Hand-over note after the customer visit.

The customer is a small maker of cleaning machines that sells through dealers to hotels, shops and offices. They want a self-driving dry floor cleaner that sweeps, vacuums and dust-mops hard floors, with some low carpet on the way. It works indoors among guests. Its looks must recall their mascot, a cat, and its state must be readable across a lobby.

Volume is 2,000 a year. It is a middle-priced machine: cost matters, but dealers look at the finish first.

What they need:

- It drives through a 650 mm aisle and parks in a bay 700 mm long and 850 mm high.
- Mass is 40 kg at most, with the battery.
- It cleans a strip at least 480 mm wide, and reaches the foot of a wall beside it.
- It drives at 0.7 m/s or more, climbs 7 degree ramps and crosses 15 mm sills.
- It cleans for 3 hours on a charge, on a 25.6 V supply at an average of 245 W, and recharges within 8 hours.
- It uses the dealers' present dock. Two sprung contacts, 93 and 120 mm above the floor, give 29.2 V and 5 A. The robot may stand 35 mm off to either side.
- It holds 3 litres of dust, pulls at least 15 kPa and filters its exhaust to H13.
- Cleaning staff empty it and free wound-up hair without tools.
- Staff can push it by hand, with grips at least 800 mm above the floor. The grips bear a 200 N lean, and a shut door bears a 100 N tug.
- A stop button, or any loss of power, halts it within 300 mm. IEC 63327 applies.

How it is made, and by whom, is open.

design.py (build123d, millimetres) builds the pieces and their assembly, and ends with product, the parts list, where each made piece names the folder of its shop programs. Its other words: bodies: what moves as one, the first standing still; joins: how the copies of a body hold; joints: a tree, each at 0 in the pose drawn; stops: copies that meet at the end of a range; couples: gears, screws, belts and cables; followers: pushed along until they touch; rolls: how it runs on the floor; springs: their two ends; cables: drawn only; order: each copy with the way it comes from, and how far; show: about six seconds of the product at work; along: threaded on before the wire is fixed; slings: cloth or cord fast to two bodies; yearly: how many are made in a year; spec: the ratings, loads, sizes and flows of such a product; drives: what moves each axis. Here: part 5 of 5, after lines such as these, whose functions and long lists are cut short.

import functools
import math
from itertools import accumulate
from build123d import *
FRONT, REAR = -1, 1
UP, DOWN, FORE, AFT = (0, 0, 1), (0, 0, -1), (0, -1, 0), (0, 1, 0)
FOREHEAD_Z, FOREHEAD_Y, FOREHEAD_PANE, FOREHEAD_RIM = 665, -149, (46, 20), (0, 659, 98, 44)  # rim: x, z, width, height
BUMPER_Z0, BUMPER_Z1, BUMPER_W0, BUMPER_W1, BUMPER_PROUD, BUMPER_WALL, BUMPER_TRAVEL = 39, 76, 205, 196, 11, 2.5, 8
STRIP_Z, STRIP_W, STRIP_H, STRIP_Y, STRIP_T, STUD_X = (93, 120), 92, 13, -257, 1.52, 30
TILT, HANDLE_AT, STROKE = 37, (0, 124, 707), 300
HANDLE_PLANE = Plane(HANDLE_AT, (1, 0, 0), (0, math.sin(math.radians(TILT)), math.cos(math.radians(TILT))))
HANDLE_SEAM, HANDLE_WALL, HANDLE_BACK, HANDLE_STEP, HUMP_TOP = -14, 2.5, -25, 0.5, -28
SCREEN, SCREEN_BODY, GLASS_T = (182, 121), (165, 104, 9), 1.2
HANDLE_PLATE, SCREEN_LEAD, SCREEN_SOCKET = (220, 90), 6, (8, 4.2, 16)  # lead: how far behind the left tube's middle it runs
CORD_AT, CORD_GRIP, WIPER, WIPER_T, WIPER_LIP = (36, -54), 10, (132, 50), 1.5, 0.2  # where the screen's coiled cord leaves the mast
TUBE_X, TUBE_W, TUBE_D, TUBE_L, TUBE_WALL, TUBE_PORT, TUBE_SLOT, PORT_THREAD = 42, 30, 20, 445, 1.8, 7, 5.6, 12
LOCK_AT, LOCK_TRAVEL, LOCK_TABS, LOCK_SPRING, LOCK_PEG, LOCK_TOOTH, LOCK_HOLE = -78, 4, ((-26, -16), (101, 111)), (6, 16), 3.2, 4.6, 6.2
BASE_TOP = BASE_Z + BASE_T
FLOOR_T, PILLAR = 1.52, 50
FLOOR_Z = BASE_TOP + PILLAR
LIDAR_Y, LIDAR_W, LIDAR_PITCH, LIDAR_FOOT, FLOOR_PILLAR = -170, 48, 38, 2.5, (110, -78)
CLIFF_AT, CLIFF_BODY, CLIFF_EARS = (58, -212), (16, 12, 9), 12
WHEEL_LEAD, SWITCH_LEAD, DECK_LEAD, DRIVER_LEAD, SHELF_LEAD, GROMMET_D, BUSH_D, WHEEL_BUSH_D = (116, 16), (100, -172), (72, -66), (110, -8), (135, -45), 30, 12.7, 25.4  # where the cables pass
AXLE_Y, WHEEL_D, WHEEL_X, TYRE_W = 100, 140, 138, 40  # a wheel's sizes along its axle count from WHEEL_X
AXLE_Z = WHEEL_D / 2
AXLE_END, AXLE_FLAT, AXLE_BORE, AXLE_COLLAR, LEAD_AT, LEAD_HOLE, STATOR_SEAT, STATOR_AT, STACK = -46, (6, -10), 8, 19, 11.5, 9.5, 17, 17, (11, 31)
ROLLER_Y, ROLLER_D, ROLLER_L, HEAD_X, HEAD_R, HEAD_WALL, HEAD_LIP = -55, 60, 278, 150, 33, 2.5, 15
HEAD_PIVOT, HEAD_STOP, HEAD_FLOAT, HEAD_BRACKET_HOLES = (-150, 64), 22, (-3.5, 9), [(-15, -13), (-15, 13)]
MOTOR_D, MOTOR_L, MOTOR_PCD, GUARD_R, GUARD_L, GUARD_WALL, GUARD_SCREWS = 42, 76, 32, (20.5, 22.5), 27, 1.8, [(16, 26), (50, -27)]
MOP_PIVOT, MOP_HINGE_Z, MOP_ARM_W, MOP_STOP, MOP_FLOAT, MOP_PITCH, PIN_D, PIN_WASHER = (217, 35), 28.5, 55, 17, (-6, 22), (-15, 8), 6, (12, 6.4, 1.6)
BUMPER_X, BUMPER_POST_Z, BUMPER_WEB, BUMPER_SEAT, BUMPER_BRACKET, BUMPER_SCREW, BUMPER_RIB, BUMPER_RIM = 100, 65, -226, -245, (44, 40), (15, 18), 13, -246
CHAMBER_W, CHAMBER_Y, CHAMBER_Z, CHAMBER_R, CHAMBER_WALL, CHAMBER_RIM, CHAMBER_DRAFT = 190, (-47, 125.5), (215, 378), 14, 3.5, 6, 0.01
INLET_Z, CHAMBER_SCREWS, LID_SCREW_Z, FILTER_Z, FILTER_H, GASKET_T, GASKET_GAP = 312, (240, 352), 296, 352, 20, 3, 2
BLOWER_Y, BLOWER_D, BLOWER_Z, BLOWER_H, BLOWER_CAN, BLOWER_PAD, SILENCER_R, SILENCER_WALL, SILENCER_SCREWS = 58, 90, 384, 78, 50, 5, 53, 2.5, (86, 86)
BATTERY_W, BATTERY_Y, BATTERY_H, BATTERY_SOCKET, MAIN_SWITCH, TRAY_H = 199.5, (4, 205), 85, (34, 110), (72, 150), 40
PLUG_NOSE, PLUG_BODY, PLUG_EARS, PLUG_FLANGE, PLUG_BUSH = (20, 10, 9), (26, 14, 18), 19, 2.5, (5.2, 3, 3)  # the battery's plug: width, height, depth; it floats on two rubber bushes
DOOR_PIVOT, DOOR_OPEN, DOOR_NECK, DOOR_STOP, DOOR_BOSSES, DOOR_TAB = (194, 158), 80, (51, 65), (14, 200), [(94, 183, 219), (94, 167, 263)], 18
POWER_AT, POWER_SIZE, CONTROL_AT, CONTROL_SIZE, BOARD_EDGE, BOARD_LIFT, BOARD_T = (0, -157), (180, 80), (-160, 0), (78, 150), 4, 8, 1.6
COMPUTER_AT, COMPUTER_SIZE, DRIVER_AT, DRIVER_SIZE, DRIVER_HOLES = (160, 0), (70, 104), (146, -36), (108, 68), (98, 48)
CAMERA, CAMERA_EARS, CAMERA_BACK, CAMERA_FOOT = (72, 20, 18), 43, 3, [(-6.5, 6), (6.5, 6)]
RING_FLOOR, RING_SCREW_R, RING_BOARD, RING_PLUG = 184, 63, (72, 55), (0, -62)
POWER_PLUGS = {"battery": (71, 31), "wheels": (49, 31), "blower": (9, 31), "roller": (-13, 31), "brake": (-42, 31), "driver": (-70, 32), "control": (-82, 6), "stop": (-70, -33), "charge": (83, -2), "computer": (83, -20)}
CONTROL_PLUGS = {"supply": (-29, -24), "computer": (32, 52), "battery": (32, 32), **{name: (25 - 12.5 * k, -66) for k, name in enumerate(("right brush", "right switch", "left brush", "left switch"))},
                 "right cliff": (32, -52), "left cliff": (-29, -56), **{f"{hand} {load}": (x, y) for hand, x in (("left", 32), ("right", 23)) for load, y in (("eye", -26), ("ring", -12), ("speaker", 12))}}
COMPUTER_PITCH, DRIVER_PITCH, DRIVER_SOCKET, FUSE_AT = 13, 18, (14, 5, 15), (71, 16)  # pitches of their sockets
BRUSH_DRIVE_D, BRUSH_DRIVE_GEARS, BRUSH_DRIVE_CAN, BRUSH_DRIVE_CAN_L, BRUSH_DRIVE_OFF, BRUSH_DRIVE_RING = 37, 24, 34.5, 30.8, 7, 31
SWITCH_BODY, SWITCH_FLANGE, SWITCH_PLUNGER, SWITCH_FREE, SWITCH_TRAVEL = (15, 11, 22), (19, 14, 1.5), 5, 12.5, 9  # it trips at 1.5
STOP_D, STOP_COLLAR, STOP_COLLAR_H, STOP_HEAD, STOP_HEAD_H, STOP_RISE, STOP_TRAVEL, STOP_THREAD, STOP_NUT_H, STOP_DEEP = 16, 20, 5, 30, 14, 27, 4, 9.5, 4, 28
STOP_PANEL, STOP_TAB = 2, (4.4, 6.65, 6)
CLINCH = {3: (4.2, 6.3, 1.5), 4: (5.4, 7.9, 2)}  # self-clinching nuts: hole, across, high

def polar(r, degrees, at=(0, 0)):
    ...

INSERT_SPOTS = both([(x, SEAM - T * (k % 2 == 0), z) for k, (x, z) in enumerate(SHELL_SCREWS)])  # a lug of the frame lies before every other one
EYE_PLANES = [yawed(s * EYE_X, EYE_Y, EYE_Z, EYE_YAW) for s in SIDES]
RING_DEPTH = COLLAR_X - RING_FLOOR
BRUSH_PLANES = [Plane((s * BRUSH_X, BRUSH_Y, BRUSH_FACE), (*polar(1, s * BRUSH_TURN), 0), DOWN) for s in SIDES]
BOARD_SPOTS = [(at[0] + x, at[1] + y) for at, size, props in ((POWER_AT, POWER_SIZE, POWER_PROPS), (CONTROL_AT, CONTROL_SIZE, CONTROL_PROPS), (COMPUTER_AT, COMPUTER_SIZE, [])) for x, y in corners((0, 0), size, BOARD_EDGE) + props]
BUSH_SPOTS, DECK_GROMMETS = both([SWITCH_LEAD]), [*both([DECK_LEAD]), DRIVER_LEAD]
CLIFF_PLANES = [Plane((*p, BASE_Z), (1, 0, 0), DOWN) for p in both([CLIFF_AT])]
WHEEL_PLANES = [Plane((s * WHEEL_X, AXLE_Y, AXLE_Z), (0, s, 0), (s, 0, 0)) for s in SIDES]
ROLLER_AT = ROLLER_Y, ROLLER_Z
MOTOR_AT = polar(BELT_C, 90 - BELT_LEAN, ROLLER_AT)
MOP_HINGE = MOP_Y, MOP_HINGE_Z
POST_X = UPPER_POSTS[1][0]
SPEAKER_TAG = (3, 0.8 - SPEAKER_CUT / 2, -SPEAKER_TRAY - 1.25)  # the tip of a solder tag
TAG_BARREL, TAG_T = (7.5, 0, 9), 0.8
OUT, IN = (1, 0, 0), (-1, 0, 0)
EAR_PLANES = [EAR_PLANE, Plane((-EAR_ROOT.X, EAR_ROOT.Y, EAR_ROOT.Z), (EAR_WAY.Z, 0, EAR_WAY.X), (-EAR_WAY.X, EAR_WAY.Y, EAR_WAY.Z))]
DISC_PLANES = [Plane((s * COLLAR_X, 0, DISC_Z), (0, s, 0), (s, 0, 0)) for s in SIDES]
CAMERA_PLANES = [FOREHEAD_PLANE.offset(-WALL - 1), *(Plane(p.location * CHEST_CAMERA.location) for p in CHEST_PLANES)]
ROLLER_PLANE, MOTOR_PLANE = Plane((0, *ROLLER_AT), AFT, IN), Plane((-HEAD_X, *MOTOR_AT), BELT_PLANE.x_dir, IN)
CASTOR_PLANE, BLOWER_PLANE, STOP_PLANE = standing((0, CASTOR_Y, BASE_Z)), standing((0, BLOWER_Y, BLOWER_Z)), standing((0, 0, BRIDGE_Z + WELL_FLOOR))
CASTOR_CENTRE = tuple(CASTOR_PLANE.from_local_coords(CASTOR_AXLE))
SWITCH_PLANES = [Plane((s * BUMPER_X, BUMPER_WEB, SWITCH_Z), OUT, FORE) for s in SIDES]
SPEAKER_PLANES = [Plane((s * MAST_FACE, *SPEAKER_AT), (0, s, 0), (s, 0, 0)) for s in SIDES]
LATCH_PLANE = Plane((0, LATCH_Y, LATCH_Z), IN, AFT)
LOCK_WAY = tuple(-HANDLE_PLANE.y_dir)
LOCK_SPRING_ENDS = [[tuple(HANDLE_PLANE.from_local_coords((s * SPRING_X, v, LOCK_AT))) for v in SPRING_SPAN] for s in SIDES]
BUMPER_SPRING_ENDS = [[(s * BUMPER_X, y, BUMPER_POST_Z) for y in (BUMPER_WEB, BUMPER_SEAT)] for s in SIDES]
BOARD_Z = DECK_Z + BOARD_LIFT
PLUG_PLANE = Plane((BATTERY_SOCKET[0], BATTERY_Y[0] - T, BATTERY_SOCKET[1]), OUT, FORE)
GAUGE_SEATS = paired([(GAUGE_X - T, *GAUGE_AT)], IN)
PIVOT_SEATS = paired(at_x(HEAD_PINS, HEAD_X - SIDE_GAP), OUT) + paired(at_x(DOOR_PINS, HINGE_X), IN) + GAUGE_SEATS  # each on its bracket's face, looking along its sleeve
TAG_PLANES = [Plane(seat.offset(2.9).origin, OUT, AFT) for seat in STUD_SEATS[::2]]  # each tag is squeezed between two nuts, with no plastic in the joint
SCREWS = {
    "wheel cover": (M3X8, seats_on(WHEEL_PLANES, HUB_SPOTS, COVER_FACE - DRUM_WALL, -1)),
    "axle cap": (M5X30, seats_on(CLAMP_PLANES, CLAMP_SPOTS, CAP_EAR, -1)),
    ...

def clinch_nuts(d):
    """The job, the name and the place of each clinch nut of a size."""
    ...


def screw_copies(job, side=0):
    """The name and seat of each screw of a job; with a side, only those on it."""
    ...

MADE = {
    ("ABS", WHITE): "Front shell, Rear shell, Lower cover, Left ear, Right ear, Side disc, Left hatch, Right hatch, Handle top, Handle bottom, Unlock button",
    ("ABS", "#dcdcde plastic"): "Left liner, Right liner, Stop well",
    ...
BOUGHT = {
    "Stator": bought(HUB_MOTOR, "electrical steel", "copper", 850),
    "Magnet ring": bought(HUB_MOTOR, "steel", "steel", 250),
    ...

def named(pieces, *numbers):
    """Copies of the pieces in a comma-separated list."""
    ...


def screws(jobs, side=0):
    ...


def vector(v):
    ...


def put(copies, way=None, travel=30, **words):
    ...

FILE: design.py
def drive_in(jobs, side=0):
    """A step for each direction from which the screws of these jobs go in."""
    steps = {}
    for job in jobs.split(", "):
        for name, seat in screw_copies(job, side):
            steps.setdefault((job, *vector(seat.z_dir)), put([], seat.z_dir, SCREWS[job][0][2] + 2))["put"].append(name)
    return list(steps.values())


def nuts(jobs, side=0):
    """The name and place of each clinch nut of these jobs."""
    return [(name, seat) for d in CLINCH for job, name, seat in clinch_nuts(d) if job in jobs.split(", ") and side * seat.origin.X >= 0]


def press_in(jobs, side=0):
    found = nuts(jobs, side)
    return put([name for name, _ in found], found[0][1].z_dir, 5)


def group(name, *steps):
    return {"group": name, "steps": list(steps)}


def joint(name, kind, on, at, axis, span=None, **words):
    return {"name": name, "type": kind, "on": on, "moves": name, "at": vector(at), "axis": vector(axis), **({"range": list(span)} if span else {}), **words}


HANDS = ((1, 1, "left"), (2, -1, "right"))  # the copy's number, its side and its name
SLIDE_WAY, SHELF_JOBS = HANDLE_PLANE.z_dir, "upper lug, camera bracket, mast, keeper, silencer"
bodies = {  # the inner ring at the roller cover slides on its journal, and only friction turns it with the roller
    "frame": named("Base plate"),
    **{f"{hand} wheel": named("Wheel drum, Wheel cover, Tyre, Magnet ring, Encoder ring", n) + named("Wheel bearing outer ring", 2 * n - 1, 2 * n) + screws("wheel cover", s) for n, s, hand in HANDS},
    "castor": named("Castor hood"),
    **{f"{hand} castor wheel": named("Castor wheel", n) for n, _, hand in HANDS},
    **{f"{hand} brush": named("Brush motor shaft, Brush hub, Set screw M4, Side brush, Flat thumb screw", n) for n, s, hand in HANDS},
    "head": named("Roller housing, Idle arm, Roller cover, Drive plate, Roller motor, Belt, Belt guard, Scraper, Scraper strip, Nozzle, Hose cuff, Hose clip") + named("Bearing housing, Roller bearing outer ring", 1, 2)
    + screws("scraper, nozzle, drive plate, idle arm, bearing housing, roller motor, belt guard") + [name for name, _ in nuts("belt guard")]
    + named("Roller thumb screw, Dowel") + named("Pivot sleeve, Shoulder screw, Lock nut M4", 9, 10) + named("Washer M4", 11, 12),
    **{f"{hand} gauge wheel": named("Gauge wheel", n) for n, _, hand in HANDS},
    "roller": named("Roller shaft, Roller, Roller pulley, Roller pulley screws") + named("Roller bearing inner ring", 1, 2),
    "roller rotor": named("Roller motor shaft, Motor pulley, Motor pulley screws"),
    "impeller": named("Impeller"),
    "mop arm": named("Mop arm"),
    "mop": named("Mop clevis, Mop plate, Mop cloth") + named("Mop pin", 3) + named("E-clip", 5, 6) + named("Washer M6", 2, 4) + screws("mop clevis"),
    "bumper": named("Bumper") + named("Washer M4", 1, 2) + screws("bumper"),
    **{f"{hand} switch": named("Switch plunger", n) for n, _, hand in HANDS},
    "handle": named("Handle top, Handle bottom, Handle plate, Touchscreen, Screen socket") + named("Slide tube", 1, 2) + screws("slide tube, handle"),
    "unlock": named("Lock plate, Unlock button") + screws("button"),
    "door": named("Rear door, Left door arm, Right door arm, Latch body, Latch nut") + screws("door"),
    "latch": named("Latch knob, Latch cam") + screws("latch"),
    "stop button": named("Stop button head"),
}

joints = [
    *(joint(f"{hand} wheel", "hinge", "frame", WHEEL_PLANES[n - 1].origin, OUT) for n, _, hand in HANDS),
    joint("castor", "hinge", "frame", CASTOR_PLANE.origin, UP),
    *(joint(f"{hand} castor wheel", "hinge", "castor", CASTOR_CENTRE, OUT) for *_, hand in HANDS),
    *(joint(f"{hand} brush", "hinge", "frame", BRUSH_PLANES[n - 1].origin, (0, 0, -s)) for n, s, hand in HANDS),
    joint("head", "hinge", "frame", (0, *HEAD_PIVOT), OUT, HEAD_FLOAT, holds_by="load"),  # head and mop lie on the floor by their weight, and follow it into a dip
    *(joint(f"{hand} gauge wheel", "hinge", "head", GAUGE_SEATS[n - 1].origin, OUT) for n, _, hand in HANDS),
    joint("roller", "hinge", "head", (0, *ROLLER_AT), OUT),
    joint("roller rotor", "hinge", "head", MOTOR_PLANE.origin, OUT),
    joint("impeller", "hinge", "frame", BLOWER_PLANE.origin, UP),
    joint("mop arm", "hinge", "frame", (0, *MOP_PIVOT), OUT, MOP_FLOAT, holds_by="load"),
    joint("mop", "hinge", "mop arm", (0, *MOP_HINGE), OUT, MOP_PITCH, after={"mop arm": MOP_FLOAT[1]}, holds_by="load"),
    joint("bumper", "slide", "frame", (0, BUMPER_WEB, BUMPER_POST_Z), AFT, (0, BUMPER_TRAVEL)),
    *(joint(f"{hand} switch", "slide", "frame", SWITCH_PLANES[n - 1].offset(SWITCH_FREE).origin, AFT, (0, SWITCH_TRAVEL)) for n, _, hand in HANDS),
    joint("unlock", "slide", "frame", HANDLE_PLANE.offset(LOCK_AT).origin, LOCK_WAY, (0, LOCK_TRAVEL)),
    joint("handle", "slide", "frame", HANDLE_AT, SLIDE_WAY, (0, STROKE), after={"unlock": LOCK_TRAVEL}, holds_by=["Lock plate-1", "Slide tube-1"]),
    joint("door", "hinge", "frame", (0, *DOOR_PIVOT), IN, (0, DOOR_OPEN), after={"latch": 90}, holds_by=["Latch cam-1", "Latch keeper-1"]),
    joint("latch", "hinge", "door", LATCH_PLANE.origin, AFT, (0, 90), holds_by=["Latch knob-1", "Latch body-1"]),
    joint("stop button", "slide", "frame", STOP_PLANE.origin, DOWN, (0, STOP_TRAVEL), holds_by=["Stop button head-1", "Stop button body-1"]),
]


def joined(kind, *pairs):
    return [[*pair.split(" + "), kind] for pair in pairs]


joins = [
    *joined("glue", "Face mask-1 + Front shell-1", "Visor-1 + Face mask-1", "Forehead window-1 + Front shell-1", "Left ear-1 + Front shell-1", "Right ear-1 + Front shell-1",
            "Touchscreen-1 + Handle top-1", "Lid gasket-1 + Chamber lid-1", "Blower gasket-1 + Blower seat-1", "Tube wiper-1 + Rear shell-1", "Battery pad-1 + Deck-1", "Screen socket-1 + Slide tube-1"),
    *joined("rests", "Bag drawer-1 + Dust chamber-1"),
    *joined("glue", "Hose-1 + Hose cuff-1"),  # the hose is sold with its cuff moulded on
    *joined("glue", "Mop cloth-1 + Mop plate-1"),  # only the hook tape is glued: the cloth hangs on it and peels off
    *joined("press", "Roller bearing inner ring-2 + Roller shaft-1", "Roller-1 + Roller shaft-1", "Dust bag-1 + Dust chamber-1", "Hose cuff-1 + Nozzle-1", "Hose-1 + Dust chamber-1", "Dowel-1 + Roller housing-1"),
    *joined("clamp", "Hose clip-1 + Hose cuff-1", "Hose clip-2 + Hose-1"),
    *joined("snap", *(f"Grommet-{k} + {'Shelf' if k < 3 else 'Deck'}-1" for k in range(1, 6)), "Cord grip-1 + Left mast plate-1", "Wheel lead bush-1 + Base plate-1",
            *(f"Cable bush-{k + 1} + Base plate-1" for k in range(len(BUSH_SPOTS)))),

    *(j for n in (1, 2) for j in [
        *joined("glue", f"Eye display-{n} + Face mask-1", f"Chest window-{n} + Front shell-1", f"Magnet-{n} + Battery panel-1", f"Tyre-{n} + Wheel drum-{n}", f"Magnet ring-{n} + Wheel drum-{n}",
                f"Encoder ring-{n} + Wheel cover-{n}", f"Encoder reader-{n} + Stator-{n}", f"Lead sleeve-{n} + Wheel axle-{n}"),
        *joined("press", f"Stator-{n} + Wheel axle-{n}", f"Wheel bearing outer ring-{2 * n - 1} + Wheel cover-{n}", f"Wheel bearing outer ring-{2 * n} + Wheel drum-{n}",
                f"Roller bearing outer ring-{n} + Bearing housing-{n}", f"Lead plug-{n} + Wheel axle-{n}"),
        *joined("snap", f"Light ring-{n} + Front shell-1", f"Light ring-{n} + Rear shell-1", f"Bumper switch-{n} + Bumper bracket-{n}"),
        *joined("glue", *(f"Magnet-{k} + {HANDS[n - 1][2].title()} hatch-1" for k in (2 * n + 1, 2 * n + 2))),
        *joined("magnet", f"Magnet-{n} + Battery retainer-2", *(f"Magnet-{k} + Hatch catch-{n}" for k in (2 * n + 1, 2 * n + 2))),
        *joined("weld", *(f"Weld stud-{k} + Charging strip-{n}" for k in (2 * n - 1, 2 * n)))]),
    *joined("press", *(f"Insert-{k + 1} + {'Lower cover' if k < 2 else 'Front shell'}-1" for k in range(len(INSERT_SPOTS)))),  # they are set hot, and the plastic fills their knurl
    # Standoffs, studs and nuts are clinched: the sheet flows into a groove of theirs, which is not drawn
    *joined("press", *(f"Board standoff-{k + 1} + Deck-1" for k in range(len(BOARD_SPOTS))), *(f"Clinch stud-{k} + Battery retainer-1" for k in (1, 2))),
    *([name, sheet, "press"] for jobs, side, sheet in ((SHELF_JOBS, 0, "Shelf-1"), ("bridge", 0, "Stop bridge-1"), ("belt guard", 0, "Drive plate-1"), ("inner liner", 0, "Slot floor-1"),
                                                       *(row for n, s, hand in HANDS for row in (("slide stop", s, f"{hand.title()} mast plate-1"), ("chest camera", s, f"Camera bracket-{n}"))))
      for name, _ in nuts(jobs, side)),
]


def wheel_steps(n, s, hand):
    out, back = (s, 0, 0), (-s, 0, 0)
    rings = lambda k: named("Wheel bearing inner ring, Wheel bearing outer ring", k)
    return [group(f"{hand} cover", put(named("Wheel cover", n)), put(rings(2 * n - 1), out), put(named("Encoder ring", n), out)),
            group(f"{hand} drum", put(named("Wheel drum", n)), put(rings(2 * n), back, 45), put(named("Magnet ring", n), back, 35), put(named("Tyre", n), out, 45)),
            group(f"{hand} wheel", put(named("Wheel axle", n)), put(named("Lead sleeve", n), UP, 8), put(named("Lead plug", n), back, 12), put(named("Stator", n), out, 35), put(named("Encoder reader", n), back), put(f"@{hand} cover", back, 60),
                  put(named("Wave washer", n), out, 12), put(f"@{hand} drum", out, 45), *drive_in("wheel cover", s)),
            put(named("Axle saddle", n), DOWN), put(f"@{hand} wheel", DOWN, 80), put(named("Axle cap", n), DOWN), *drive_in("axle cap", s)]


def brush_steps(n, s, hand):
    return [put(named("Brush pillar", 2 * n - 1, 2 * n), DOWN, 10),
            group(f"{hand} brush drive", put(named("Brush plate", n)), put(named("Brush motor, Brush motor shaft", n), UP), *drive_in("brush motor", s), put(named("Brush hub", n), DOWN),
                  put(named("Set screw M4", n), BRUSH_PLANES[n - 1].y_dir, 8)),
            put(f"@{hand} brush drive", DOWN, 70), *drive_in("brush plate", s)]


def pivot_steps(*numbers):
    """Sleeve and shoulder screw from one side of the bracket, washer and nut from the other."""
    return [put(named(piece, k + skip), PIVOT_SEATS[k - 1].z_dir * way, travel) for k in numbers
            for piece, skip, way, travel in (("Pivot sleeve", 0, 1, 9), ("Shoulder screw", 0, 1, 20), ("Washer M4", 2, -1, 9), ("Lock nut M4", 0, -1, 8))]


head_steps = [
    *(group(f"{hand} roller bearing", put(named("Bearing housing", n)), put(named("Roller bearing inner ring, Roller bearing outer ring", n), (s, 0, 0), 10)) for n, s, hand in HANDS),
    group("roller shaft", put("Roller shaft"), put("@right roller bearing", IN, 40)),
    group("drive side", put("Drive plate"), press_in("belt guard"), put("@roller shaft", OUT, 40), *drive_in("bearing housing", -1), put("Roller motor, Roller motor shaft", OUT), *drive_in("roller motor")),
    group("belt drive", put("Roller pulley, Roller pulley screws, Motor pulley, Motor pulley screws"), put("Belt", in_place="wound")),  # the pulleys are laid in the belt, and go onto their shafts together
    group("head", put("Roller housing"), put("Dowel", OUT, 8), put("Scraper", AFT), put("Scraper strip", AFT), *drive_in("scraper"),
          *(put(named("Gauge wheel", n), (-s, 0, 0), 8) for n, s, _ in HANDS), *pivot_steps(9, 10), put("Nozzle", UP), *drive_in("nozzle"), put("Idle arm", OUT),
          put("@drive side", IN, 310), *drive_in("drive plate, idle arm"), put("@belt drive", IN), put("Belt guard", IN), *drive_in("belt guard")),
    put(named("Head bracket", 1, 2), DOWN), *drive_in("head bracket"), put("@head", DOWN, 70), *pivot_steps(1, 2, 3, 4)]

bumper_steps = [
    *(group(f"{hand} bumper bracket", put(named("Bumper bracket", n)), put(named("Bumper switch, Switch plunger, Switch terminals", n), FORE)) for n, _, hand in HANDS),
    group("bumper", put("Bumper"), put(named("Bumper spring", 1, 2), AFT), *(put(f"@{hand} bumper bracket", AFT) for *_, hand in HANDS), put(named("Washer M4", 1, 2), AFT, 5), *drive_in("bumper")),
    put("@bumper", DOWN, 60), *drive_in("bumper bracket"), put(named("Cliff sensor, Hatch catch", 1, 2), DOWN), *drive_in("cliff sensor, hatch catch")]

chassis_steps = [
    put(named("Lower post", 1, 2, 3, 4), UP), *drive_in("base"), put("Left hinge bracket, Right hinge bracket", AFT), *drive_in("hinge bracket"),
    put(named("Shell lug", 1, 2) + named("Battery tray, Wheel driver"), UP), group("front retainer", put("Battery retainer"), put(named("Clinch stud", 1, 2), AFT, 12)), put("@front retainer", UP),
    *drive_in("lower lug, front retainer, driver"), put(named("Battery plug") + named("Plug bush", 1, 2), FORE, 10), *(put(named(piece, 5, 6), FORE, 8) for piece in ("Washer M3", "Nut M3")), put("Hose cuff", UP), put("Hose clip", UP),
    put(named("Floor pillar", *range(1, 7)), UP, 10), group("slot floor", put("Slot floor"), press_in("inner liner")), put("@slot floor", UP, 60), *drive_in("slot floor"), put("Lidar", UP, 45), *drive_in("lidar"),
    group("deck", put("Deck"), put(named("Board standoff", *range(1, len(BOARD_SPOTS) + 1)), DOWN, 10), put("Battery pad", DOWN, 5), put(named("Grommet", 3, 4, 5), UP, 8), put(named("Upper post", 1, 2, 3, 4), UP), *drive_in("upper post")),
    put("@deck", UP), *drive_in("deck"), put("Power board, Control board, Computer", UP), *drive_in("board"),
    put("Dust chamber", AFT, 200), *drive_in("chamber"), put(named("Hose clip", 2), FORE), put("Hose", in_place="threaded"),
    put("Filter, Filter seal", AFT, 180), group("bag", put("Bag drawer"), put("Dust bag", UP, 60)), put("@bag", AFT, 180),
    group("lid", put("Chamber lid"), put("Lid gasket", FORE, 5)), put("@lid", AFT), put(named("Thumb screw", 1, 2), AFT, 20),
    *(group(f"{hand} camera", put(named("Camera bracket", n)), press_in("chest camera", s)) for n, s, hand in HANDS),
    group("shelf", put("Shelf"), press_in(SHELF_JOBS), put(named("Grommet", 1, 2), UP, 8), put(named("Shell lug", 3, 4) + named("Latch keeper"), UP), *(put(f"@{hand} camera", UP) for *_, hand in HANDS), *drive_in("upper lug, camera bracket, keeper"),
          *(put(named("Camera", k + 1), CAMERA_PLANES[k].z_dir) for k in (1, 2)), *drive_in("chest camera")),
    put("@shelf", UP), *drive_in("shelf"), group("blower seat", put("Blower seat"), put("Blower gasket", DOWN, 8)), put("@blower seat", UP), put("Blower, Impeller", UP), put("Blower cap", UP), put("Silencer", UP, 90), *drive_in("silencer")]

mast_steps = [
    group("lock", put("Lock plate"), put("Unlock button", AFT), *drive_in("button")),
    group("stop button", put("Stop bridge"), press_in("bridge", 1), press_in("bridge", -1), put("Stop well", UP), put("Stop button body, Stop button head", UP, 35), put("Stop button nut", DOWN, 10), put("Stop button contacts", DOWN, 10)),
    group("right mast plate", put("Right mast plate"), press_in("slide stop", -1)),
    group("mast", put("Left mast plate"), press_in("slide stop", 1), put("Cord grip", OUT, 8), put(named("Slide guide", 1, 2), IN), put("@stop button", IN), *drive_in("guide, bridge", 1), put("@lock", IN), put("@right mast plate", IN), *drive_in("guide, bridge", -1),
          *(put(named("Lock spring, Speaker frame, Speaker magnet, Speaker cone, Speaker terminals", n), (s, 0, 0), 40) for n, s, _ in HANDS), *drive_in("speaker")),
    put("@mast", UP, 100), *drive_in("mast")]

cover_steps = [
    *(group(f"strip {n}", put(named("Charging strip", n)), put(named("Weld stud", 2 * n - 1, 2 * n), AFT, 5)) for n in (1, 2)),
    group("lower cover", put("Lower cover"), put(named("Insert", 1, 2), AFT, 10), put("@strip 1", FORE, 12), put("@strip 2", FORE, 12),
          *(put(named(piece, 1, 2, 3, 4), AFT, 10) for piece in ("Washer M3", "Nut M3")), *(put(named(piece, 1, 2), AFT, 10) for piece in ("Ring tag", "Spring washer M3")), put(named("Nut M3", 7, 8), AFT, 10)),
    put("@lower cover", FORE, 280), put("Left liner, Right liner", FORE, 230), *drive_in("inner liner, outer liner"),
    group("face", put("Face mask"), put(named("Eye display", 1, 2), FORE, 20), put("Visor", FORE)),
    group("front shell", put("Front shell"), put(named("Insert", *range(3, 9)), AFT, 10), put("@face", FORE, 80), put(named("Forehead window") + named("Chest window", 1, 2), FORE, 40),
          *(put(f"{hand.title()} ear", EAR_PLANES[n - 1].z_dir) for n, _, hand in HANDS), *drive_in("ear"), put("Camera", AFT), *drive_in("forehead camera")),
    put("@front shell", FORE, 250), group("rear shell", put("Rear shell"), put("Tube wiper", -SLIDE_WAY, 5)), put("@rear shell", AFT, 250), *drive_in("shell"),
    put("Roller", OUT, 400), group("roller cover", put("Roller cover"), put("@left roller bearing", IN), *drive_in("bearing housing", 1)), put("@roller cover", OUT, 110), put("Roller thumb screw", OUT, 12),  # as in service
    *(step for n, s, hand in HANDS for step in (group(f"{hand} hatch", put(f"{hand.title()} hatch"), put(named("Magnet", 2 * n + 1, 2 * n + 2), (-s, 0, 0), 6)), put(f"@{hand} hatch", (s, 0, 0), 40))),
    group("handle top", put("Handle top"), put("Touchscreen", SLIDE_WAY, 15)),
    group("handle", put("Handle bottom"), put(named("Slide tube", 1, 2), -SLIDE_WAY), put("Handle plate", SLIDE_WAY), *drive_in("slide tube"), put("@handle top", SLIDE_WAY), *drive_in("handle"),
          put("Screen socket", -SLIDE_WAY, 18)),
    put("@handle", SLIDE_WAY, TUBE_L, aside={copy: vector(Vector(LOCK_WAY) * LOCK_TRAVEL) for copy in bodies["unlock"]}), *drive_in("slide stop"),
    group("door", put("Rear door"), put("Latch body, Latch knob", AFT), put("Latch nut", FORE, 12), put("Latch cam", FORE, 6), *drive_in("latch"), put("Left door arm, Right door arm", FORE), *drive_in("door")),
    put("@door", AFT, 120, turn={"at": [0, *DOOR_PIVOT], "axis": IN, "angle": 20}), *pivot_steps(5, 6, 7, 8),  # the door is hung with its latch open
    *(step for n, s, hand in HANDS for step in (
        group(f"{hand} disc", put(named("Side disc", n)), put(named("Ring board", n), (-s, 0, 0)), put(named("Light ring", n), (-s, 0, 0)), *drive_in("disc", s)), put(f"@{hand} disc", (s, 0, 0), 20))),
    put("Battery", AFT, 250), put(named("Battery retainer", 2), AFT, 60), *drive_in("rear retainer"),
    group("battery panel", put("Battery panel"), put(named("Magnet", 1, 2), FORE, 6)), put("@battery panel", AFT, 70)]

mop_steps = [
    group("mop", put("Mop plate"), put("Mop clevis", UP), *drive_in("mop clevis"), put("Mop cloth", DOWN), put("Mop arm", UP), put(named("Washer M6", 2, 4), UP, 16),
          put(named("Mop pin", 3), OUT, 70), put(named("E-clip", 5, 6), DOWN, 7)),
    put("@mop", DOWN, 40), put(named("Washer M6", 1, 3), DOWN, 16), put(named("Mop pin", 1, 2), OUT, 70), put(named("E-clip", 1, 2, 3, 4), DOWN, 7)]

order = [put("Base plate"), put(named("Cable bush", 1, 2) + named("Wheel lead bush"), UP, 12), put(named("Castor stem, Castor hood") + named("Castor wheel", 1, 2), DOWN), put("Lock nut M10", UP, 16), put("Mop hanger", DOWN), *drive_in("mop hanger"),
         *chassis_steps[:2], *(step for hand in HANDS for step in wheel_steps(*hand)), *head_steps, *(step for hand in HANDS for step in brush_steps(*hand)), *bumper_steps,
         *chassis_steps[2:], *mast_steps, *cover_steps, put(named("Side brush", 1, 2), DOWN), put(named("Flat thumb screw", 1, 2), DOWN, 14), *mop_steps]


def cable(d, *way, finish="black rubber", bend=3.6):
    """Straight runs from corner to corner, bent at so many diameters. The name of a body in the way carries the corners after it."""
    body, stops = "frame", []
    for item in way:
        if isinstance(item, str):
            body = item
        else:
            stops.append((body, Vector(item)))
    runs = [(b - a).normalized() for (_, a), (_, b) in zip(stops, stops[1:])]
    through = [(*stops[0], runs[0])]
    for (body, p), u, v in zip(stops[1:], runs, runs[1:]):
        r, (c, s) = bend * d, polar(1, u.get_angle(v) / 2)
        through += [(body, p - u * (r * s / c), u), (body, p + (v - u).normalized() * (r / c - r), (u + v).normalized()), (body, p + v * (r * s / c), v)]
    through.append((*stops[-1], runs[-1]))
    return {"d": d, "finish": finish, "through": [[body, [round(c, 1) for c in p], vector(run)] for body, p, run in through]}


def rise(at, *heights):
    return [(*at[:2], z) for z in heights]


def plug(name, z, plugs=POWER_PLUGS, at=POWER_AT, aside=0.0):
    """From a socket on a board straight up to z."""
    return rise((at[0] + plugs[name][0], at[1] + plugs[name][1] + aside), BOARD_Z + BOARD_T, z)


def control(name, z):
    return plug(name, z, CONTROL_PLUGS, CONTROL_AT)


def computer(k, row, z):
    return rise((COMPUTER_AT[0] + (k - 1.5) * COMPUTER_PITCH, row * (COMPUTER_SIZE[1] / 2 - 7)), BOARD_Z + BOARD_T + 8, z)


def driver(k, z):
    """From z straight down into a socket of the wheel driver's rear row."""
    return rise((DRIVER_AT[0] + (k - 2) * DRIVER_PITCH, DRIVER_AT[1] + DRIVER_SIZE[1] / 2 - 3.5), z, BASE_TOP + DRIVER_SOCKET[2])


def grommet(at, side, degrees, *heights):
    """A place in the bore of a grommet; 0 degrees is outward."""
    x, y = polar(GROMMET_D / 4, degrees, at)
    return rise((side * x, y), *heights)


def wheel_cables(n, s):
    """The lead comes from the windings through the axle's bore and under the base plate. The encoder's wires join it at the stator."""
    hub, hole, z, top = WHEEL_PLANES[n - 1].from_local_coords, (WHEEL_LEAD[0], WHEEL_LEAD[1] - 4 * s), LEAD_AT + 1.7, 138 + 8 * n
    below = [(70, AXLE_Y, AXLE_Z), (70, hole[1], AXLE_Z - 2)] if s > 0 else [(-60, AXLE_Y, AXLE_Z), (30, hole[1], 62)]
    return [cable(4.5, hub((0, 27, z)), hub((0, -2.2, z)), hub((0, 0, AXLE_END + 14)), *below, *rise(hole, below[-1][2], top), *driver(n + 2, top), bend=3.1),
            cable(1.6, hub((7, -21, z)), hub((16, -21, z)), hub((16, 21.7, z)), finish="grey rubber")]


def floor_cables(n, s, hand):
    """Side brush, bumper switch and cliff sensor."""
    motor = BRUSH_PLANES[n - 1].from_local_coords((11, -BRUSH_DRIVE_OFF, -BRUSH_DRIVE_GEARS - BRUSH_DRIVE_CAN_L - 6))
    switch, cliff = SWITCH_PLANES[n - 1].from_local_coords((2.5 * s, 0, -SWITCH_BODY[2] - 6)), CLIFF_PLANES[n - 1].from_local_coords((0, -CLIFF_BODY[1] / 2, 5))
    (x, y), leads = SWITCH_LEAD, []
    starts = (("brush", 3, rise(tuple(motor), motor.Z, 137)), ("switch", 2.5, [switch, *rise((switch.X, y), switch.Z, 111)]),
              ("cliff", 2.5, [cliff, (cliff.X, -192, cliff.Z), (s * 72, y, 70), *rise((s * (x - 2), y), 70, 105)]))
    for k, (load, d, start) in enumerate(starts, 3 * (s > 0)):
        up, down = grommet(DECK_LEAD, -1, 30 - 38 * k, start[-1][2], 216 + 4 * k), control(f"{hand} {load}", 216 + 4 * k)[::-1]
        leads.append(cable(d, *start, (up[0][0] - 8 * (s < 0), start[-1][1], up[0][2]), *up, (-115, -78, down[0][2]), *down))
    return leads


def head_cables(n, s, hand):
    """Eye, light ring and speaker. The left ones cross under the dust chamber."""
    eye, ring_plug, tag = EYE_PLANES[n - 1].from_local_coords((0, 0, -5)), DISC_PLANES[n - 1].from_local_coords((0, RING_PLUG[1] + 5, 6.5 - RING_DEPTH)), SPEAKER_PLANES[n - 1].from_local_coords(SPEAKER_TAG)
    starts = {"eye": (170, [eye, (eye.X, -60, eye.Z)]), "ring": (90, [*rise(tuple(ring_plug), ring_plug.Z, 515), (s * 150, 0, 515)]), "speaker": (130, [*rise(tuple(tag), tag.Z, 480), (s * 110, tag.Y, 480)])}
    leads = []
    for load, (degrees, start) in starts.items():
        down = control(f"{hand} {load}", 208 if s > 0 else 290)[::-1]
        across = rise((POST_X + 2, down[0][1]), 290, 208) if s > 0 else []
        leads.append(cable(4 if load == "ring" else 3, *start, *grommet(SHELF_LEAD, s, degrees, start[-1][2], 355), *across, *down, finish="grey rubber"))
    return leads


def on_slide(x, v, h):
    return HANDLE_PLANE.from_local_coords((x, v, h))


def camera_lead(k, *way):
    return cable(4, *way, *computer(k, REAR, 250)[::-1], finish="blue rubber")


# Rails, all from the battery (25.6 V, 29.2 V on charge) through the 30 A fuse on the power board:
#   Motors, 25.6 V, 20 A, behind the 40 A main relay. The controller closes it after a precharge through 22 ohm, and reads the rail to find a welded contact:
#     wheel driver (2 x 5 A, 13 A peak; lead of 2 x 2.5 mm2) and from it each hub motor with its Hall sensors and encoder;
#     blower (7.8 A, 12 A fuse) and roller motor (2.4 A, 5 A fuse), each with its own driver, and a speed and a tacho wire in its lead;
#     side brushes (0.3 A each) from two DRV8231A on the control board, which limit at 0.6 A, report the current and can back a brush out.
#   Stop button: one contact drops the main relay; the other drops the wheel driver's enable input and two brake relays. Their resting contacts short each hub motor's three
#     phases (lead of 6 x 1 mm2), so a stop, a blown fuse or a flat battery brakes the robot from 0.8 m/s in about 0.2 m. The controller reads both contacts, clears its
#     run signals, and pulls the relays in again only when the operator confirms on the screen. On a bumper switch or cliff sensor it works the driver's quick-stop input directly.
#   Logic, 25.6 V, 2.8 A (5 A fuse), live during a stop: the wheel driver's logic, the stop circuit's relay coils and these three TPS5430, of 3 A each:
#     12 V, 2.5 A, on the power board: computer, and from its sockets the touchscreen and, at 5 V, the lidar and the three cameras;
#     5 V, 1.8 A, on the control board: its controller, the eyes, speakers (PAM8403), cliff sensors and the bumper switches' inputs;
#     5 V, 3 A at full white, on the control board: the two light rings.
#     On the dock the controller switches the 12 V and the rings off by their converters' enable pins, mutes the speakers and lets the motors' relays rest.
#   Charge, 29.2 V, 5 A: from the strips through an 8 A fuse, a relay and a diode. The dock's own voltage closes the relay, so a pack that has cut itself off is charged too.
#     The controller holds the relay open until the robot stands on the dock, before it leaves, and while the pack is too hot or cold.
#   The battery's signal pins bring its thermistor to the controller and its fuel gauge onto the RS-485 line.
#   The computer commands the wheel driver by CAN, and the control board by the RS-485 line, which shares its lead with the sound.
#     Within 1 m of people whom the lidar or the cameras see, it holds the robot to 0.3 m/s.
CHEST_LEADS = [[plane.from_local_coords((0, CAMERA[1] / 2 + up, 4 - CAMERA[2])) for up in (0, 20)] for plane in CAMERA_PLANES[1:]]
TUBE_END, LOOP_END = HANDLE_BACK - TUBE_L, HANDLE_BACK - TUBE_L - 24
cables = [
    cable(8, *plug("battery", 252), *grommet(DECK_LEAD, 1, 90, 252, 148), *rise(tuple(PLUG_PLANE.offset(PLUG_BODY[2] - 6).origin), 148, BATTERY_SOCKET[1] + PLUG_BODY[1] / 2), finish="orange rubber"),
    *(cable(3, tag.from_local_coords(TAG_BARREL), (STUD_X + TAG_BARREL[0], -232, tag.origin.Z + 2 - 2 * k), (STUD_X + 4 + 6 * k, -200, 120), (grommet(DECK_LEAD, 1, degrees, 0)[0][0], -150, 120), *grommet(DECK_LEAD, 1, degrees, 120, 222 - 4 * k),
            *plug("charge", 222 - 4 * k, aside=5 * k - 2.5)[::-1], finish=finish) for k, (tag, degrees, finish) in enumerate(zip(TAG_PLANES, (220, 262), ("black rubber", "red rubber")))),
    cable(6, *plug("wheels", 228), *grommet(DECK_LEAD, 1, 155, 228, BASE_TOP + 10), *((DRIVER_AT[0], DRIVER_AT[1] - DRIVER_SIZE[1] / 2 + 1 - off, BASE_TOP + 10) for off in (48, 0)), finish="orange rubber"),
    cable(7, *plug("brake", 280), (60, -150, 280), (130, -100, 262), (130, -20, 262), *driver(0, 235), finish="orange rubber"),
    cable(3.5, *plug("driver", 272), (50, -160, 272), (136, -104, 255), (136, -24, 255), *rise((DRIVER_LEAD[0] + 6, DRIVER_LEAD[1] - 5), 235, 160), *driver(1, 135), finish="red rubber"),
    cable(3.5, PLUG_PLANE.offset(PLUG_BODY[2]).origin, (BATTERY_SOCKET[0], -30, BATTERY_SOCKET[1]), (-30, -24, 145), *grommet(DECK_LEAD, -1, 160, 150, 200),
          (-100, -20, 203), (-108, 32, 232), *control("battery", 232)[::-1], finish="grey rubber"),
    cable(3.5, *computer(1, FRONT, 228), (140, -76, 228), *grommet(DECK_LEAD, 1, 10, 228, 136), *driver(2, 136), finish="grey rubber"),
    *(lead for n, s, hand in HANDS for lead in wheel_cables(n, s) + floor_cables(n, s, hand) + head_cables(n, s, hand)),
    cable(5, *plug("roller", 240), *grommet(DECK_LEAD, -1, 110, 240, 159), (-40, MOTOR_AT[0], 159), "head", (-40, *MOTOR_AT), (MOTOR_L - HEAD_X, *MOTOR_AT)),
    cable(5, *plug("blower", 262), (-122, -85, 300), *grommet(SHELF_LEAD, -1, 225, 355, 500), (-85, -45, 500), (-85, BLOWER_Y, 500), *rise((0, BLOWER_Y), 500, BLOWER_Z + BLOWER_H)),
    cable(3.5, *plug("stop", 250), (-138, -88, 300), *grommet(SHELF_LEAD, -1, 300, 355, 640), *rise((-STOP_TAB[0], -STOP_TAB[1]), 640, STOP_PLANE.origin.Z - STOP_DEEP - STOP_TAB[2]), finish="red rubber"),
    cable(7, *plug("control", 245), (-170, -85, 245), *control("supply", 245)[::-1]),
    cable(4, *plug("computer", 232), (168, -100, 232), *computer(2, FRONT, 232)[::-1]),
    cable(3.5, *computer(0, REAR, 212), *control("computer", 212)[::-1], finish="grey rubber"),
    cable(4, *rise((0, LIDAR_Y), FLOOR_Z + FLOOR_T, 129), (78, LIDAR_Y, 129), *grommet(DECK_LEAD, 1, 312, 129, 216), (128, -72, 216), *computer(0, FRONT, 216)[::-1], finish="blue rubber"),
    camera_lead(1, CAMERA_PLANES[0].offset(-CAMERA[2]).origin, (0, -85, FOREHEAD_Z), *grommet(SHELF_LEAD, 1, 40, 635, 350)),
    camera_lead(2, *CHEST_LEADS[1], (40, -105, 480), (130, -85, 490), *grommet(SHELF_LEAD, 1, 350, 490, 350)),
    camera_lead(3, *CHEST_LEADS[0], *grommet(SHELF_LEAD, 1, 300, 462, 335)),
    cable(4, *computer(3, FRONT, 270), *grommet(SHELF_LEAD, 1, 230, 335, 610), on_slide(95, *CORD_AT), on_slide(TUBE_X - 2, *CORD_AT),  # from here it is a coiled cord, 440 long stowed and 140 drawn out; drawn straight
          "handle", on_slide(TUBE_X, CORD_AT[0], LOOP_END), on_slide(TUBE_X, SCREEN_LEAD, LOOP_END), on_slide(TUBE_X, SCREEN_LEAD, TUBE_END)),
    cable(4, "handle", on_slide(TUBE_X, SCREEN_LEAD, TUBE_END + SCREEN_SOCKET[2]), on_slide(TUBE_X, SCREEN_LEAD, -GLASS_T - SCREEN_BODY[2]))]

product = {
    "name": "Floor-cleaning robot",
    "yearly": 2000,
    "pieces": {**{name: {"folder": name.lower().replace(" ", "_"), "material": material, "finish": finish} for (material, finish), names in MADE.items() for name in names.split(", ")}, **BOUGHT},
    "bodies": bodies,
    "joins": joins,
    "joints": joints,
    "stops": [*({"joint": "head", "at": at, "between": ["Idle arm-1", "Pivot sleeve-2"]} for at in HEAD_FLOAT),
              *({"joint": "mop arm", "at": at, "between": ["Mop arm-1", "Mop pin-2"]} for at in MOP_FLOAT),
              *({"joint": "mop", "at": at, "between": ["Mop arm-1", "Mop clevis-1"]} for at in MOP_PITCH),
              *({"joint": "handle", "at": at, "between": ["Slide tube-1", screws("slide stop", 1)[0]]} for at in (0, STROKE)),
              *({"joint": "unlock", "at": at, "between": ["Lock plate-1", "Left mast plate-1"]} for at in (0, LOCK_TRAVEL)),
              *({"joint": "door", "at": at, "between": ["Left door arm-1", "Pivot sleeve-6"]} for at in (0, DOOR_OPEN)),
              {"joint": "bumper", "at": 0, "between": ["Washer M4-1", "Bumper bracket-1"]}, {"joint": "bumper", "at": BUMPER_TRAVEL, "between": ["Bumper-1", "Bumper bracket-1"]}],
    "couples": [{"follows": "roller rotor", "drive": "roller", "between": ["Motor pulley-1", "Roller pulley-1"], "belt": "Belt-1"}],
    "followers": [{"joint": f"{hand} switch", "between": [f"Switch plunger-{n}", "Bumper-1"], "toward": -1} for n, _, hand in HANDS],
    "springs": [*({"copy": f"Bumper spring-{k + 1}", "from": ["frame", vector(a)], "to": ["bumper", vector(b)]} for k, (a, b) in enumerate(BUMPER_SPRING_ENDS)),
                *({"copy": f"Lock spring-{k + 1}", "from": ["frame", vector(a)], "to": ["unlock", vector(b)]} for k, (a, b) in enumerate(LOCK_SPRING_ENDS))],
    "slings": [["Hose-1", "head", "frame"]],  # the hose only bends and shortens as the head floats; it is never taut
    "rolls": {"along": FORE, "wheels": [[f"{hand} {wheel}", f"{piece}-{n}"] for wheel, piece in (("wheel", "Tyre"), ("castor wheel", "Castor wheel")) for n, _, hand in HANDS]},
    "drives": [*({"joint": f"{hand} wheel", "by": named("Stator, Magnet ring", n), "rated": 3, "peak": 8, "speed": 655} for n, _, hand in HANDS),
               *({"joint": f"{hand} brush", "by": named("Brush motor, Brush motor shaft", n), "rated": 0.35, "peak": 0.6, "speed": 600} for n, _, hand in HANDS),
               {"joint": "roller", "by": named("Roller motor, Roller motor shaft"), "rated": 0.45, "peak": 1.1, "speed": 7200},
               {"joint": "impeller", "by": named("Blower, Impeller"), "rated": 0.035, "peak": 0.07, "speed": 270000}],
    "cables": cables,
    "order": order,
    "show": [{"light": True, "seconds": 0.4},
             {"move": {"roll": 450, "left brush": 720, "right brush": 720, "roller": 1440, "impeller": 2880}, "seconds": 2.6, "steady": True},
             {"move": {"head": HEAD_FLOAT[1], "mop arm": MOP_FLOAT[1], "bumper": BUMPER_TRAVEL, "unlock": LOCK_TRAVEL, "latch": 90}, "seconds": 0.6},
             {"move": {"handle": STROKE, "door": DOOR_OPEN, "mop": MOP_PITCH[0], "head": 0, "bumper": 0}, "seconds": 1.4},
             {"move": {"handle": 0, "door": 0, "mop": 0}, "seconds": 1.2},
             {"move": {"unlock": 0, "latch": 0, "mop arm": 0, "stop button": STOP_TRAVEL}, "seconds": 0.4}],
    "spec": {"size": [None, 610, 750], "grams": 36000, "volts": 25.6, "watts": 245, "run_hours": 3,  # the body is 490 wide, and the side brushes sweep 540
             "flows": [{"of": "air", "in": [0, ROLLER_Y + 5 - HEAD_R, HEAD_LIP + 1], "out": [0, CHAMBER_Y[0] + 10, INLET_Z], "bore": 30}]},
}
